**Roof panel kit for aisle containment, 600 mm bays**

**Who and why**
- Data-centre fitters close hot and cold aisles bay by bay. Each bay needs a windowed roof panel and two lift-off filler panels, one for the gap above the cabinets on each side.

**Must fit**
- Cabinets 600 mm wide, with bays side by side.
- Two existing steel beams, tops 40 mm wide, outer edges 1260 mm apart. M6 fixing holes run every 50 mm along rows 1220 mm apart; where they fall within a bay varies.
- Cabinet top to beam underside: 40 to 50 mm, varying by site. The beam's side is flat painted steel, at least 60 mm high.
- No drilling of beams or cabinets.

**Targets**
- At least 60% of the roof panel's area lets room light through.
- At most 30 mm above the beams, where cables run.
- Roof sag under its own weight at most 5 mm.
- A hand's 100 N at the middle of a long edge leaves no permanent bend.
- Kit at most 10 kg, for overhead fitting.
- No open gap over 2 mm. Air pressure is up to 20 Pa; full airtightness isn't needed.
- Fillers come off without tools, racks running, with at most 60 N on a grip. Grips bear 60 N in any direction and stand out at most 40 mm.
- Aisle air up to 60 °C; kits are assembled at about 20 °C.
- The roof panel takes the site's bonding lead, M5 ring lug.
- Black paint, to match the cabinets.

**Business**
- 2,000 kits a year.
- Middle of the market: cost matters, but the kit is on show.
- We are a general sheet-metal firm with cutting, forming, welding, machining and painting, and the usual suppliers of plastics, rubber, castings, profiles and hardware.

**Design reasoning**

**What the aisle asks for**

The roof panel spans 1220 mm between its screws, carries its own weight for years and must survive a hand's 100 N on one edge. In place, the fillers carry almost nothing: 20 Pa on a panel 599 by 95 mm is about 1 N. Their difficulty is the gap, which varies by 10 mm between sites, while they must seal and still come off by hand.

**A frame round a window**

The simplest roof is a bare clear sheet laid on the beams. To sag only 5 mm over the 1180 mm between them, acrylic would have to be about 15 mm thick and would weigh over 13 kg. The limit for the whole kit is 10 kg. A frame of mitred profiles would work, but needs four corner joints and separate landings for the screws.

I choose one folded sheet of 1.2 mm DC01 steel with a window cut in it. It is 1247 mm long, inside the beams' outer edges, and 599 mm wide, which leaves 1 mm between neighbours. It lies face down, with its flat ends on the beams and its flanges upward.

Each long edge has a 25 mm flange with a 10 mm return. With 100 N at mid-span the moment is 100 × 1220 / 4 = 30,500 Nmm. Beside the window the edge section has a second moment of about 7,900 mm⁴, so the return sees 30,500 × 18 / 7,900 = 70 MPa. The section is lopsided and also bends sideways, which could bring this to about 90 MPa. DC01 yields at 140 MPa or more. Without the return, simple bending alone gives about 143 MPa, so the return stays.

The window is 506 × 1038 mm, 70% of the panel. The 46.5 mm of steel on each side is used up by 35 mm of glazing overlap, 1.5 mm of clearance and the 10 mm return.

**Finding the beam holes**

Each end has nine slots, 9 mm wide, at a pitch of 63 mm. Five are 65 or 70 mm long. An M6 screw can travel at least 59 mm in these, more than the 50 mm hole pitch, so each always finds a hole. Two screws an end are enough. One continuous slot would leave a loose 9 mm ribbon of sheet along the end; the webs tie it in.

**A pane that can grow**

Glass 4 mm thick would weigh 6.4 kg and take the kit to about 12 kg. Acrylic of the same size weighs 3.0 kg, but it burns, and a site with strict fire rules would need another glazing. So the pane is flame-retardant polycarbonate, which is tougher, but less stiff and dearer. As a strip bending between the long sides, 4 mm acrylic sags just under 3 mm. Polycarbonate has 2.4 GPa against acrylic's 3.0, so at 4 mm it would sag about 3.8 mm and, with up to 1 mm for the frame, leave almost nothing for creep. At 5 mm it sags about 3 × 3.0 / 2.4 × (4 / 5)² = 2.4 mm and weighs 3.8 kg.

Polycarbonate grows far more than steel. Over 40 K the difference at the furthest fixing is 579 × 58×10⁻⁶ × 40 = 1.3 mm. So the pane isn't clamped. Fourteen M5 studs carry steel spacers, 8 mm in diameter and 7 mm long, through 12 mm holes that leave 2 mm all round. The nuts clamp steel strip, spacer and frame. The pane floats in the 7 mm gap on a 3 mm foam tape, squeezed to 2 mm.

The strips are 30 × 10 mm angles of the same 1.2 mm steel. Their upstanding edge keeps the tape pressed between studs up to 288 mm apart.

**Fillers that set their own height**

A clip on the beam's lower edge would fix the filler's height, and the seal would have to absorb all 10 mm of site variation. A 12 mm bulb works well between 25 and 40% flat, a range of under 2 mm. So the filler should rest on the cabinet and hold the beam at any height.

Two magnets, 25 mm across, do this on the beam's flat side. The filler face is 82 mm high, 98.5 mm with its bulb. With the bulb a quarter flat, the magnets sit 58 to 83 mm above the cabinet, so they land fully on the beam over the whole range of gaps.

Friction holds the height. I estimate 60 N of pull per magnet on painted steel, so 2 × 60 × 0.2 = 24 N. The bulb pushes up with about 11 N at 25% and 20 N at 40%, and the filler weighs 8 N, so the worst net push is 12 N.

Each magnet sits in a recess 4.5 mm deep and stands 0.5 mm proud, so it meets the beam first and the leak behind the overlap stays thin. Folds 12 mm deep stiffen the filler and cover the screw tips behind it.

**Getting a filler off**

The handles sit low, 42 mm below the magnets' centres, and reach under the beam. A push away from the beam tips the magnets over their top edges. Even at their full catalogue pull of 75 N each, that takes 2 × 75 × 12.5 / 54.5 = 34 N, plus the bulb's drag. The handles are 8 mm rod, 33 mm high, with 25 mm of finger room under the bar.

A damaged cable could make the grips live, and a filler held only by magnets on paint has no sure earth. So a lead of 4 mm² copper, 600 mm long, joins each filler to the roof frame over the top of the beam. Its M5 lug goes on a stud in the frame's flange. Its other end pushes onto a 6.3 mm blade behind the filler, under a handle screw, and pulls off by hand. Round a beam up to 200 mm high, it is long enough for the filler to come off first. The steel under the heads of all the handle screws is left bare, so that both grips are bonded.

**Making 2,000 kits**

- **Frame and strips:** laser and press brake. Dies for whole pieces wouldn't pay at this volume. One gauge and one bend radius serve all the sheet parts.
- **Fillers:** turret punch, because the magnet recesses can be embossed in the same setting; then the press brake.
- **Handles:** soft wire, bent, drilled and tapped.
- **Pane:** routed from sheet.
- **Bought:** magnets, studs, spacers, nuts, screws, blade terminals, bonding leads, foam tape, adhesive tape, and push-on edge trim with a steel carrier and side bulb.

All steel pieces made in the shop are powder coated black. Threads, the earthing pads and the seats of the handle screws are masked.

**Order of assembly**

1. Press the studs into the bare frame, coat it, then run on the earth nuts. Rubber, polycarbonate and magnets wait until after the oven.
2. Stick on the tape; add spacers, pane, strips and nuts. The pane and strips are 576 mm wide overall and pass between the returns, which are 579 mm apart.
3. On each filler, fit the magnets with countersunk screws and lock nuts, at 0.5 Nm at most because magnets are brittle. Screw on the handles from behind, with the blade under one screw head, and push on the seal.
4. Pack loose four M6 screws and washers, the two bonding leads and 1.2 m of black adhesive tape, 50 mm wide.

**Check against the brief**

- **Fit to bays and beams:** met. 599 mm wide, 1247 mm long, with at least five usable holes an end.
- **Gap of 40 to 50 mm:** met in size; the handle bar stays 7.5 mm below the beam at the smallest gap. The magnets' hold, an estimated 24 N against 12 N, is to be tested on painted beams.
- **No drilling:** met.
- **Light:** met, 70%.
- **Height above beams:** met, 25 mm.
- **Sag:** 2.4 mm for the pane and under 1 mm for the frame, so met when new. Creep of warm polycarbonate is to be tested, as only 1.6 mm is left for it.
- **100 N on an edge:** met, about 90 MPa, or 107 MPa with the panel's own weight, against 140 MPa.
- **Mass:** met, 9.4 kg, or about 9.5 kg with the leads, tape and beam screws that are packed loose.
- **Open gaps:** met, except between neighbours, where it isn't shown yet. Where the beams are open below, their spare M6 holes would leak through the slots, so the kit includes adhesive tape, to cover the slots once the screws are in. Neighbours stand 1 mm apart, or 2 mm at worst, if each is pushed to the far side of its bay. That is the whole limit, so any panel or filler folded narrow could exceed it; the width, its tolerance and a way to centre the pieces must be settled before release. The bend reliefs in the fillers are 1.5 mm wide.
- **Release within 60 N:** to be tested; it depends on the paint and the bulb's drag. Laid flat, a filler is 45 mm thick with its handles, so at smaller gaps it may have to be taken away over the cabinets.
- **Grips, 60 N:** the rod is lightly stressed; the thin sheet round its feet is to be tested.
- **Grip height:** met, 33 mm.
- **60 °C:** met for the pane's growth and the magnets, which are rated to 80 °C. The seal's grip and push when warm are to be tested.
- **Bonding:** two M5 studs on bare pads take the fillers' leads, and either has room for the site's lug as well. Serrated nuts bite through the strips' paint. Resistance is to be tested.
- **Black paint:** met.
- **Cost:** not costed.

The bonding has a weak spot too. A filler is earthed only while its lead is plugged in, and nothing stops a fitter from leaving it off.

To the buyer: fitters must plug in a filler's lead before they put the filler up, and unplug it only once the filler is off.

design.py (build123d, millimetres) builds the pieces and their assembly, and ends with product, the parts list, where each made piece names the folder of its shop programs. Its other words: joins: how the copies of a body hold; order: each copy with the way it comes from, and how far; beside: lies by the product; yearly: how many are made in a year; spec: the ratings, loads, sizes and flows of such a product; tools: tool points with their payload.

FILE: design.py
"""Roof panel kit for aisle containment: a glazed roof panel and two magnetic fillers, laid out flat."""
from build123d import *


# One bay: the roof panel is as wide as a filler is long
BAY, BAY_PLAY = 600, 1  # cabinet pitch, and the play between neighbours

# Steel sheet, one gauge and one bend radius throughout
T = 1.2
BEND_R = 1.2
CORNER_R = 2  # on free corners

# Roof frame; it is fitted face down: the slotted ends lie flat on the two beams, with flanges and pane on top
ROOF_L, ROOF_W = 1247, BAY - BAY_PLAY
ROOF_H, ROOF_RETURN = 25, 10  # a flange with a return along each long edge
WINDOW_L, WINDOW_W, WINDOW_R = 1038, 506, 25
SLOT_SPAN, SLOT_PITCH, SLOT_W = 1220, 63, 9  # the slots take the beams' M6 screws
SLOT_LENGTHS = (65, 39, 65, 39, 70, 39, 65, 39, 65)
STUD_MARGIN = 20
SIDE_STUDS, SIDE_PITCH = 4, 288
END_STUDS, END_PITCH = 3, 212
EARTH_Y, EARTH_L = 580, 12  # a stud in each flange, on a pad left bare, for the M5 lugs of the bonding leads

# Glazing; the nuts tighten on spacers, and the pane floats between foam tape and strips
PANE_T, PANE_LAP, PANE_R = 5, 35, 10
SPACER_D, SPACER_BORE, SPACER_L = 8, 5.3, 7
PANE_HOLE = SPACER_D + 4  # room for the polycarbonate to grow by 40 K
TAPE_W, TAPE_T, TAPE_INSET = 9, 3, 4  # drawn free; the pane squeezes it by a third
STRIP_W, STRIP_H, STRIP_GAP, STRIP_HOLE = 30, 10, 1, 6
STUD_D, STUD_PITCH, STUD_L = 5, 0.8, 18  # M5
STUD_COLLAR = 5.08
STUD_HEAD_D, STUD_HEAD_H = 8, 0.4  # a low head, which stands as a disc in the paint
NUT_FLATS, NUT_H, NUT_FLANGE_D, NUT_FLANGE_T = 8, 5, 11.8, 1  # DIN 6923 M5

# Filler panel; y runs from the seal's edge
FILLER_L, FILLER_W = ROOF_W, 82
FOLD = 12  # at both ends; a like fold along the plain edge
LIP = 10  # the flange that carries the seal
END_FOLD_Y, RELIEF_W, RELIEF_L = 9, 1.5, 3.2
MAGNET_SPAN, MAGNET_Y = 522, 57
RECESS_D, RECESS_H = 29, 4.5  # the pole face stands 0.5 proud and meets the beam first
RECESS_R, RECESS_INNER_R = 3, 0.6  # outside and inside each turn of the sheet
MAGNET_D, MAGNET_H, MAGNET_SINK = 25, 5, 9
HANDLE_SPAN, HANDLE_Y = 418, 15
ROD_D, LEG_PITCH, HANDLE_H, HANDLE_R = 8, 30, 33, 9
LEG_THREAD, LEG_DRILL = 11, 14
TAB_W, TAB_T, TAB_H, TAB_REACH, TAB_EYE_D = 6.3, 0.8, 9.5, 9, 9  # a blade under one handle screw, for the bonding lead

# ISO metric M4 fasteners
M4, M4_PITCH, M4_CORE, M4_CLEAR = 4, 0.7, 3.3, 4.5
HANDLE_SCREW_L, MAGNET_SCREW_L = 10, 12
CSK_HEAD_D, CSK_HEAD_H = 7.5, 2.2  # DIN 965

# Bulb seal: push-on edge trim for 1 to 2 mm sheet
BULB_D, BULB_Y = 12, -10.5
NECK = 6  # broad, so that the bulb stays up as it is drawn over the cabinet
BULB_WALL = 0.7
CHANNEL_WALL, CHANNEL_GAP, CHANNEL_TOP, RIB_R = 2.4, 1.4, -1.5, 0.4
CARRIER_T, CARRIER_COVER, CARRIER_TOP = 0.5, 0.7, -3
FINGERS, FINGER_T, FINGER_PITCH, FINGER_RAKE, FINGER_GRIP = 3, 1, 2.2, 1.5, 0.45

KIT_GAP = 40  # between the roof panel and the fillers that lie beside it

BEND_OUT = BEND_R + T
SIDE_X, END_Y = WINDOW_W / 2 + STUD_MARGIN, WINDOW_L / 2 + STUD_MARGIN
PANE_L, PANE_W = WINDOW_L + 2 * PANE_LAP, WINDOW_W + 2 * PANE_LAP
LONG_STRIP, SHORT_STRIP = 2 * (END_Y - STRIP_W / 2 - STRIP_GAP), 2 * SIDE_X + STRIP_W
END_FOLD_TO = FILLER_W - BEND_OUT - RELIEF_W
SIDES = (-1, 1)


def row(count, pitch):
    return [(i - (count - 1) / 2) * pitch for i in range(count)]


STUDS = [(s * SIDE_X, y) for s in SIDES for y in row(SIDE_STUDS, SIDE_PITCH)] + [(x, s * END_Y) for s in SIDES for x in row(END_STUDS, END_PITCH)]
SLOTS = [(x, s * SLOT_SPAN / 2, length) for s in SIDES for x, length in zip(row(len(SLOT_LENGTHS), SLOT_PITCH), SLOT_LENGTHS)]
EARTHS = [Rot(0, 0, a) * Pos(ROOF_W / 2, EARTH_Y, -ROOF_H / 2) * Rot(0, 90, 0) for a in (0, 180)]
MAGNETS = [(x, MAGNET_Y) for x in row(2, MAGNET_SPAN)]
HANDLES = [(x, HANDLE_Y) for x in row(2, HANDLE_SPAN)]
LEGS = [(x + dx, y) for x, y in HANDLES for dx in row(2, LEG_PITCH)]


def folded(*outside, thickness=T, radius=BEND_OUT):
    """Section of folded sheet; its outside runs clockwise through the points."""
    with BuildSketch() as section:
        with BuildLine():
            FilletPolyline(*outside, radius=radius)
            offset(amount=thickness, side=Side.RIGHT)
        make_face()
    return section.sketch


def free_corners(part):
    return part.edges().filter_by(lambda e: abs(e.length - T) < 1e-6)


def make_roof_frame():
    edge, tip = ROOF_W / 2, ROOF_W / 2 - ROOF_RETURN
    with BuildPart() as frame:
        with BuildSketch(Plane.XZ):
            add(folded((-tip, -ROOF_H), (-edge, -ROOF_H), (-edge, 0), (edge, 0), (edge, -ROOF_H), (tip, -ROOF_H)))
        extrude(amount=ROOF_L / 2, both=True)
        fillet(free_corners(frame), CORNER_R)
        with BuildSketch():
            RectangleRounded(WINDOW_W, WINDOW_L, WINDOW_R)
            for x, y, length in SLOTS:
                with Locations((x, y)):
                    SlotOverall(length, SLOT_W)
            with Locations(*STUDS):
                Circle(STUD_D / 2)
        extrude(amount=-T, mode=Mode.SUBTRACT)
        with Locations(*EARTHS):
            Hole(STUD_D / 2, T)
    return frame.part


def make_pane():
    with BuildPart() as pane:
        with BuildSketch():
            RectangleRounded(PANE_W, PANE_L, PANE_R)
            with Locations(*STUDS):
                Circle(PANE_HOLE / 2, mode=Mode.SUBTRACT)
        extrude(amount=-PANE_T)
    return pane.part


def make_glazing_tape():
    """One length, stuck on the frame round the window and butted"""
    with BuildPart() as tape:
        with BuildSketch():
            for out, mode in ((TAPE_INSET + TAPE_W, Mode.ADD), (TAPE_INSET, Mode.SUBTRACT)):
                RectangleRounded(WINDOW_W + 2 * out, WINDOW_L + 2 * out, WINDOW_R + out, mode=mode)
        extrude(amount=-TAPE_T)
    return tape.part


def glazing_strip(length, holes):
    """An angle that holds the pane on the tape between the studs"""
    with BuildPart() as strip:
        with BuildSketch(Plane.YZ):
            add(folded((-STRIP_W / 2, 0), (STRIP_W / 2, 0), (STRIP_W / 2, -STRIP_H)))
        extrude(amount=length / 2, both=True)
        fillet(free_corners(strip), CORNER_R)
        with Locations(*[(x, 0) for x in holes]):
            Hole(STRIP_HOLE / 2)
    return strip.part


def make_long_strip():
    return glazing_strip(LONG_STRIP, row(SIDE_STUDS, SIDE_PITCH))


def make_short_strip():
    return glazing_strip(SHORT_STRIP, row(END_STUDS, END_PITCH))


def make_filler_panel():
    end = FILLER_L / 2
    with BuildPart() as panel:
        with BuildSketch(Plane.YZ):
            add(folded((0, -LIP), (0, 0), (FILLER_W, 0), (FILLER_W, -FOLD)))
        extrude(amount=end)
        # End fold between two reliefs; it stops short of the lip to clear the seal's channel
        with Locations((end, END_FOLD_Y - RELIEF_W)):
            Box(RELIEF_L, END_FOLD_TO - END_FOLD_Y + 2 * RELIEF_W, T, align=(Align.MAX, Align.MIN, Align.MAX), mode=Mode.SUBTRACT)
        with BuildSketch(Plane.XZ.offset(-END_FOLD_TO)):
            add(folded((end - RELIEF_L, 0), (end, 0), (end, -FOLD)))
        extrude(amount=END_FOLD_TO - END_FOLD_Y)
        fillet(free_corners(panel).filter_by(lambda e: e.center().X > end - T and e.center().Z < -LIP / 2), CORNER_R)
        mirror(about=Plane.YZ)
        # Dished recesses that sink the magnets almost flush
        for z, mode in ((-T, Mode.ADD), (0, Mode.SUBTRACT)):
            with Locations(*[(x, y, z) for x, y in MAGNETS]):
                Cone(RECESS_D / 2, RECESS_D / 2 + RECESS_H, RECESS_H, align=(Align.CENTER, Align.CENTER, Align.MAX), mode=mode)
        for radius, levels in ((RECESS_R, (0, -RECESS_H - T)), (RECESS_INNER_R, (-T, -RECESS_H))):
            rims = panel.edges().filter_by(GeomType.CIRCLE).filter_by(lambda e: e.radius > MAGNET_D / 2)
            fillet([e for e in rims for z in levels if abs(e.center().Z - z) < 1e-6], radius)
        with Locations(*MAGNETS, *LEGS):
            Hole(M4_CLEAR / 2)
    return panel.part


def make_handle():
    x, top = LEG_PITCH / 2, HANDLE_H - ROD_D / 2
    with BuildPart() as handle:
        with BuildLine(Plane.XZ):
            FilletPolyline((-x, 0), (-x, top), (x, top), (x, 0), radius=HANDLE_R)
        with BuildSketch():
            with Locations((-x, 0)):
                Circle(ROD_D / 2)
        sweep()
        # Blind M4 threads
        with Locations(Plane.XY.reverse()), GridLocations(LEG_PITCH, 0, 2, 1):
            Hole(M4_CORE / 2, LEG_DRILL)
            Hole(M4 / 2, LEG_THREAD)
    return handle.part


def carrier_section():
    out = CARRIER_COVER + CARRIER_T
    front, back, floor = -CHANNEL_GAP - out, T + CHANNEL_GAP + out, -LIP - out
    return folded((back, CARRIER_TOP), (back, floor), (front, floor), (front, CARRIER_TOP), thickness=CARRIER_T, radius=out)


def make_seal_carrier():
    """The steel U inside the seal's channel, which keeps the fingers shut on the lip"""
    with BuildPart() as carrier:
        with BuildSketch(Plane.YZ):
            add(carrier_section())
        extrude(amount=FILLER_L / 2, both=True)
    return carrier.part


def make_bulb_seal():
    """The EPDM that is extruded round the carrier."""
    front, back, axis = -CHANNEL_GAP - CHANNEL_WALL, T + CHANNEL_GAP + CHANNEL_WALL, -FOLD / 2
    with BuildPart() as seal:
        with BuildSketch(Plane.YZ) as section:
            # Channel, with a ribbed slope on its outer leg
            tip, shoulder = Vector(-CHANNEL_GAP - RIB_R * 2, CHANNEL_TOP), Vector(front, axis + NECK / 2)
            Polygon(tip, shoulder, (front, -FOLD), (back, -FOLD), (back, CHANNEL_TOP), align=None)
            fillet(section.vertices().group_by(Axis.Y)[0], FOLD - LIP)
            with Locations((T / 2, -LIP)):
                Rectangle(T + 2 * CHANNEL_GAP, LIP, align=(Align.CENTER, Align.MIN), mode=Mode.SUBTRACT)
            with Locations(*[tip + (shoulder - tip) * k / 3 for k in (1, 2)]):
                Circle(RIB_R)
            # Fingers, raked to let the lip in and hold it
            for root, nose in ((-CHANNEL_GAP, FINGER_GRIP), (T + CHANNEL_GAP, T - FINGER_GRIP)):
                with Locations(*[(0, axis + z) for z in row(FINGERS, FINGER_PITCH)]):
                    Polygon((root, FINGER_RAKE), (nose, 0), (nose, -FINGER_T), (root, FINGER_RAKE - FINGER_T), align=None)
            # Hollow bulb on a neck
            with Locations((front, axis)):
                Rectangle(front - BULB_Y, NECK, align=(Align.MAX, Align.CENTER))
            with Locations((BULB_Y, axis)):
                Circle(BULB_D / 2)
                Circle(BULB_D / 2 - BULB_WALL, mode=Mode.SUBTRACT)
            add(carrier_section(), mode=Mode.SUBTRACT)
        extrude(amount=FILLER_L / 2, both=True)
    return seal.part


def make_magnet():
    with BuildPart() as magnet:
        Cylinder(MAGNET_D / 2, MAGNET_H, align=(Align.CENTER, Align.CENTER, Align.MAX))
        fillet(magnet.edges().filter_by(GeomType.CIRCLE), 0.4)
        CounterSinkHole(M4_CLEAR / 2, MAGNET_SINK / 2, counter_sink_angle=90)
    return magnet.part


def make_magnet_screw():
    """DIN 965 M4 x 12, cross recess 2"""
    with BuildPart() as screw:
        Cylinder(CSK_HEAD_D / 2, CSK_HEAD_H, align=(Align.CENTER, Align.CENTER, Align.MAX))
        chamfer(screw.edges().sort_by(Axis.Z)[0], (CSK_HEAD_D - M4) / 2)
        Cylinder(M4 / 2, MAGNET_SCREW_L, align=(Align.CENTER, Align.CENTER, Align.MAX))
        add(cross_recess(), mode=Mode.SUBTRACT)
    return screw.part


def cross_recess(across=4.4, depth=2.2, wing=0.9):
    with BuildPart() as recess:
        for plane in (Plane.XZ, Plane.YZ):
            with BuildSketch(plane):
                Polygon((-across / 2, 0), (-wing / 2, -depth), (wing / 2, -depth), (across / 2, 0), align=None)
            extrude(amount=wing / 2, both=True)
    return recess.part


def make_handle_screw(head_d=8, head_h=3.1):
    """ISO 7045 M4 x 10"""
    with BuildPart() as screw:
        Cylinder(head_d / 2, head_h, align=(Align.CENTER, Align.CENTER, Align.MIN))
        fillet(screw.edges().sort_by(Axis.Z)[-1], 1.7)
        Cylinder(M4 / 2, HANDLE_SCREW_L, align=(Align.CENTER, Align.CENTER, Align.MAX))
        with Locations((0, 0, head_h)):
            add(cross_recess(), mode=Mode.SUBTRACT)
    return screw.part


def make_spacer():
    with BuildPart() as spacer:
        Cylinder(SPACER_D / 2, SPACER_L, align=(Align.CENTER, Align.CENTER, Align.MAX))
        Hole(SPACER_BORE / 2)
    return spacer.part


def make_stud():
    with BuildPart() as stud:
        Cylinder(STUD_HEAD_D / 2, STUD_HEAD_H, align=(Align.CENTER, Align.CENTER, Align.MIN))
        fillet(stud.edges().sort_by(Axis.Z)[-1], STUD_HEAD_H * 0.75)
        Cylinder(STUD_COLLAR / 2, T, align=(Align.CENTER, Align.CENTER, Align.MAX))
        Cylinder(STUD_D / 2, STUD_L, align=(Align.CENTER, Align.CENTER, Align.MAX))
    return stud.part


def make_earth_stud():
    """Its head lies flush in the flange, so that the next panel butts"""
    with BuildPart() as stud:
        Cylinder(STUD_D / 2, EARTH_L, align=(Align.CENTER, Align.CENTER, Align.MIN))
    return stud.part


def make_earth_tab():
    """A blade that stands on an eye, for the push-on end of a filler's bonding lead"""
    with BuildPart() as tab:
        with BuildSketch(Plane.XZ):
            add(folded((TAB_REACH, TAB_H), (TAB_REACH, 0), (0, 0), thickness=TAB_T, radius=TAB_T * 1.5))
        extrude(amount=TAB_W / 2, both=True)
        Cylinder(TAB_EYE_D / 2, TAB_T, align=(Align.CENTER, Align.CENTER, Align.MIN))
        Hole(M4_CLEAR / 2)
    return tab.part


def make_stud_nut():
    """Its serrated flange locks it, and bites through the powder to bond the strip"""
    with BuildPart() as nut:
        with BuildSketch():
            RegularPolygon(NUT_FLATS / 2, 6, major_radius=False)
        extrude(amount=NUT_H)
        Cylinder(NUT_FLANGE_D / 2, NUT_FLANGE_T, align=(Align.CENTER, Align.CENTER, Align.MIN))
        Hole(STUD_D / 2)
    return nut.part


def make_magnet_nut(flats=7, hexagon=3.2, height=5):
    """ISO 10511 M4, with a nylon insert"""
    with BuildPart() as nut:
        with BuildSketch():
            RegularPolygon(flats / 2, 6, major_radius=False)
        extrude(amount=hexagon)
        Cylinder(flats / 2 - 0.25, height, align=(Align.CENTER, Align.CENTER, Align.MIN))
        Hole(M4 / 2)
    return nut.part


if __name__ == "__main__":
    long_strip, short_strip, stud, spacer, stud_nut = make_long_strip(), make_short_strip(), make_stud(), make_spacer(), make_stud_nut()
    filler_panel, bulb_seal, handle, magnet = make_filler_panel(), make_bulb_seal(), make_handle(), make_magnet()
    seal_carrier, magnet_screw, handle_screw, magnet_nut = make_seal_carrier(), make_magnet_screw(), make_handle_screw(), make_magnet_nut()
    earth_stud, earth_tab = make_earth_stud(), make_earth_tab()
    roof, flip = Pos(0, 0, ROOF_H), Rot(180, 0, 0)
    back, strips = roof * Pos(0, 0, -T), roof * Pos(0, 0, -T - SPACER_L)
    fillers = [Rot(0, 0, a) * Pos(0, ROOF_L / 2 + KIT_GAP - BULB_Y + BULB_D / 2, FOLD) for a in (0, 180)]
    pole = MAGNET_H - RECESS_H
    screw_top = pole - (MAGNET_SINK - M4) / 2 + CSK_HEAD_H
    assembly = Compound(children=[
        roof * make_roof_frame(),  # Roof frame-1
        back * make_glazing_tape(),  # Glazing tape-1
        strips * Pos(0, 0, PANE_T) * make_pane(),  # Pane-1
        *[strips * Rot(0, 0, a) * Pos(0, SIDE_X) * long_strip for a in (90, 270)],  # Long strip
        *[strips * Rot(0, 0, a) * Pos(0, END_Y) * short_strip for a in (0, 180)],  # Short strip
        *[roof * Pos(x, y) * stud for x, y in STUDS],  # Stud
        *[back * Pos(x, y) * spacer for x, y in STUDS],  # Spacer
        *[strips * Pos(x, y, -T) * flip * stud_nut for x, y in STUDS],  # Stud nut
        *[roof * e * flip * earth_stud for e in EARTHS],  # Earth stud
        *[roof * e * Pos(0, 0, -T) * flip * stud_nut for e in EARTHS],  # Earth nut
        *[f * filler_panel for f in fillers],  # Filler panel
        *[f * bulb_seal for f in fillers],  # Bulb seal
        *[f * seal_carrier for f in fillers],  # Seal carrier
        *[f * Pos(x, y) * handle for f in fillers for x, y in HANDLES],  # Handle
        *[f * Pos(*LEGS[0], -T) * flip * earth_tab for f in fillers],  # Earth tab
        *[f * Pos(x, y, -T - (TAB_T if (x, y) == LEGS[0] else 0)) * flip * handle_screw for f in fillers for x, y in LEGS],  # Handle screw
        *[f * Pos(x, y, pole) * magnet for f in fillers for x, y in MAGNETS],  # Magnet
        *[f * Pos(x, y, screw_top) * magnet_screw for f in fillers for x, y in MAGNETS],  # Magnet screw
        *[f * Pos(x, y, -RECESS_H - T) * flip * magnet_nut for f in fillers for x, y in MAGNETS],  # Magnet nut
    ])

UP, DOWN = [0, 0, 1], [0, 0, -1]
BLACK = "#3c3c40 paint"  # a powder coat
TRIM = f"push-on EPDM edge trim with steel carrier and {BULB_D} mm side bulb, for 1 to 2 mm sheet, cut to {FILLER_L}"
FLANGE_NUT = {"bought": "serrated flange nut DIN 6923 M5", "material": "steel", "finish": "zinc steel",
              "threads": [{"male": False, "d": STUD_D, "pitch": STUD_PITCH, "from": [0, 0, 0], "to": [0, 0, NUT_H]}]}


def copies(name, count, group=1):
    """The names of the first, or the second, so many copies."""
    return [f"{name}-{(group - 1) * count + i + 1}" for i in range(count)]


def filler_steps(n):
    return [
        {"put": [f"Filler panel-{n}"]},
        {"put": copies("Magnet", 2, n), "from": UP, "travel": 15},
        {"put": copies("Magnet screw", 2, n), "from": UP, "travel": 15},
        {"put": copies("Magnet nut", 2, n), "from": DOWN, "travel": 15},  # 0.5 Nm at most: the magnets are brittle
        {"put": copies("Handle", 2, n), "from": UP, "travel": 15},
        {"put": [f"Earth tab-{n}"], "from": DOWN, "travel": 15},
        {"put": copies("Handle screw", 4, n), "from": DOWN, "travel": 25},  # with thread locker
        {"put": [f"Bulb seal-{n}", f"Seal carrier-{n}"], "from": DOWN, "travel": 15},
    ]


product = {
    "name": "Aisle containment roof panel kit, 600 mm",
    "yearly": 2000,
    # The four M6 screws and washers for the beams, the fillers' two bonding leads and the tape for the slots are packed loose and left out
    "pieces": {
        "Roof frame": {"folder": "roof_frame", "material": "steel DC01", "finish": BLACK},
        "Pane": {"folder": "pane", "material": "flame-retardant polycarbonate", "finish": "clear"},
        "Long strip": {"folder": "long_strip", "material": "steel DC01", "finish": BLACK},
        "Short strip": {"folder": "short_strip", "material": "steel DC01", "finish": BLACK},
        "Filler panel": {"folder": "filler_panel", "material": "steel DC01", "finish": BLACK},
        "Handle": {"folder": "handle", "material": "cold-heading steel C10C", "finish": BLACK},
        "Bulb seal": {"bought": TRIM, "material": "rubber EPDM", "finish": "black rubber"},
        "Seal carrier": {"bought": TRIM, "material": "steel", "finish": "blackened steel"},
        "Glazing tape": {"bought": f"self-adhesive soft EPDM foam tape {TAPE_W} x {TAPE_T}", "material": "foam", "finish": "black rubber"},
        "Stud": {"bought": f"self-clinching low-head stud M5x{STUD_L}", "material": "steel", "finish": BLACK,
                 "threads": [{"male": True, "d": STUD_D, "pitch": STUD_PITCH, "from": [0, 0, -2], "to": [0, 0, -STUD_L]}]},
        "Spacer": {"bought": f"round spacer for M5, {SPACER_D} x {SPACER_BORE} x {SPACER_L}", "material": "steel", "finish": "zinc steel"},
        "Stud nut": FLANGE_NUT,
        "Earth stud": {"bought": f"STUD M5x{EARTH_L}"},
        "Earth nut": FLANGE_NUT,
        "Earth tab": {"bought": f"upright blade terminal {TAB_W} x {TAB_T} with eye for M4", "material": "brass", "finish": "nickel", "grams": 1},
        "Magnet": {"bought": "countersunk neodymium disc magnet N42 25 x 5 for M4, 75 N on thick steel, 80 C", "material": "neodymium", "finish": "nickel", "grams": 17},
        "Magnet screw": {"bought": "countersunk cross-recess screw DIN 965 M4x12", "material": "steel", "finish": "zinc steel",
                         "threads": [{"male": True, "d": M4, "pitch": M4_PITCH, "from": [0, 0, -CSK_HEAD_H], "to": [0, 0, -MAGNET_SCREW_L]}]},
        "Magnet nut": {"bought": "ISO10511 M4"},
        "Handle screw": {"bought": "ISO7045 M4x10"},
    },

    # The studs are clinched into bare steel, before the frame is coated.
    # The trim's rubber comes bonded to its carrier, which clamps the fingers on the lip.
    "joins": [[s, "Roof frame-1", "press"] for s in copies("Stud", len(STUDS)) + copies("Earth stud", 2)]
    + [["Glazing tape-1", "Roof frame-1", "glue"]]
    + [[f"Bulb seal-{n}", f"Seal carrier-{n}", "glue"] for n in (1, 2)]
    + [[f"Bulb seal-{n}", f"Filler panel-{n}", "clamp"] for n in (1, 2)],
    "beside": copies("Filler panel", 2),
    "order": [
        {"put": ["Roof frame-1"]},
        {"put": copies("Stud", len(STUDS)), "from": UP, "travel": 20},
        {"put": ["Earth stud-1"], "from": [1, 0, 0], "travel": 20},
        {"put": ["Earth stud-2"], "from": [-1, 0, 0], "travel": 20},
        {"put": ["Earth nut-1"], "from": [-1, 0, 0], "travel": 20},
        {"put": ["Earth nut-2"], "from": [1, 0, 0], "travel": 20},
        {"put": ["Glazing tape-1"], "from": DOWN, "travel": 30},
        {"put": copies("Spacer", len(STUDS)), "from": DOWN, "travel": 30},
        {"put": ["Pane-1"], "from": DOWN, "travel": 30},
        {"put": copies("Long strip", 2) + copies("Short strip", 2), "from": DOWN, "travel": 30},
        {"put": copies("Stud nut", len(STUDS)), "from": DOWN, "travel": 30},
        {"group": "first filler", "steps": filler_steps(1)},
        {"put": ["@first filler"], "from": UP, "travel": 40},
        {"group": "second filler", "steps": filler_steps(2)},
        {"put": ["@second filler"], "from": UP, "travel": 40},
    ],
    "spec": {
        "grams": 9400,
        # The swap is a filler's, which only its magnets hold; the roof panel takes a screwdriver
        "swap": {"pull": DOWN, "grip": "Handle-1", "tools": False},
        "loads": [{"on": "Handle-1", "newtons": 60, "way": DOWN}, {"on": "Handle-1", "newtons": 60, "way": [0, -1, 0]},
                  {"on": "Roof frame-1", "newtons": 100, "way": DOWN, "at": [ROOF_W / 2 - ROOF_RETURN, 0, ROOF_H]}],
    },
}
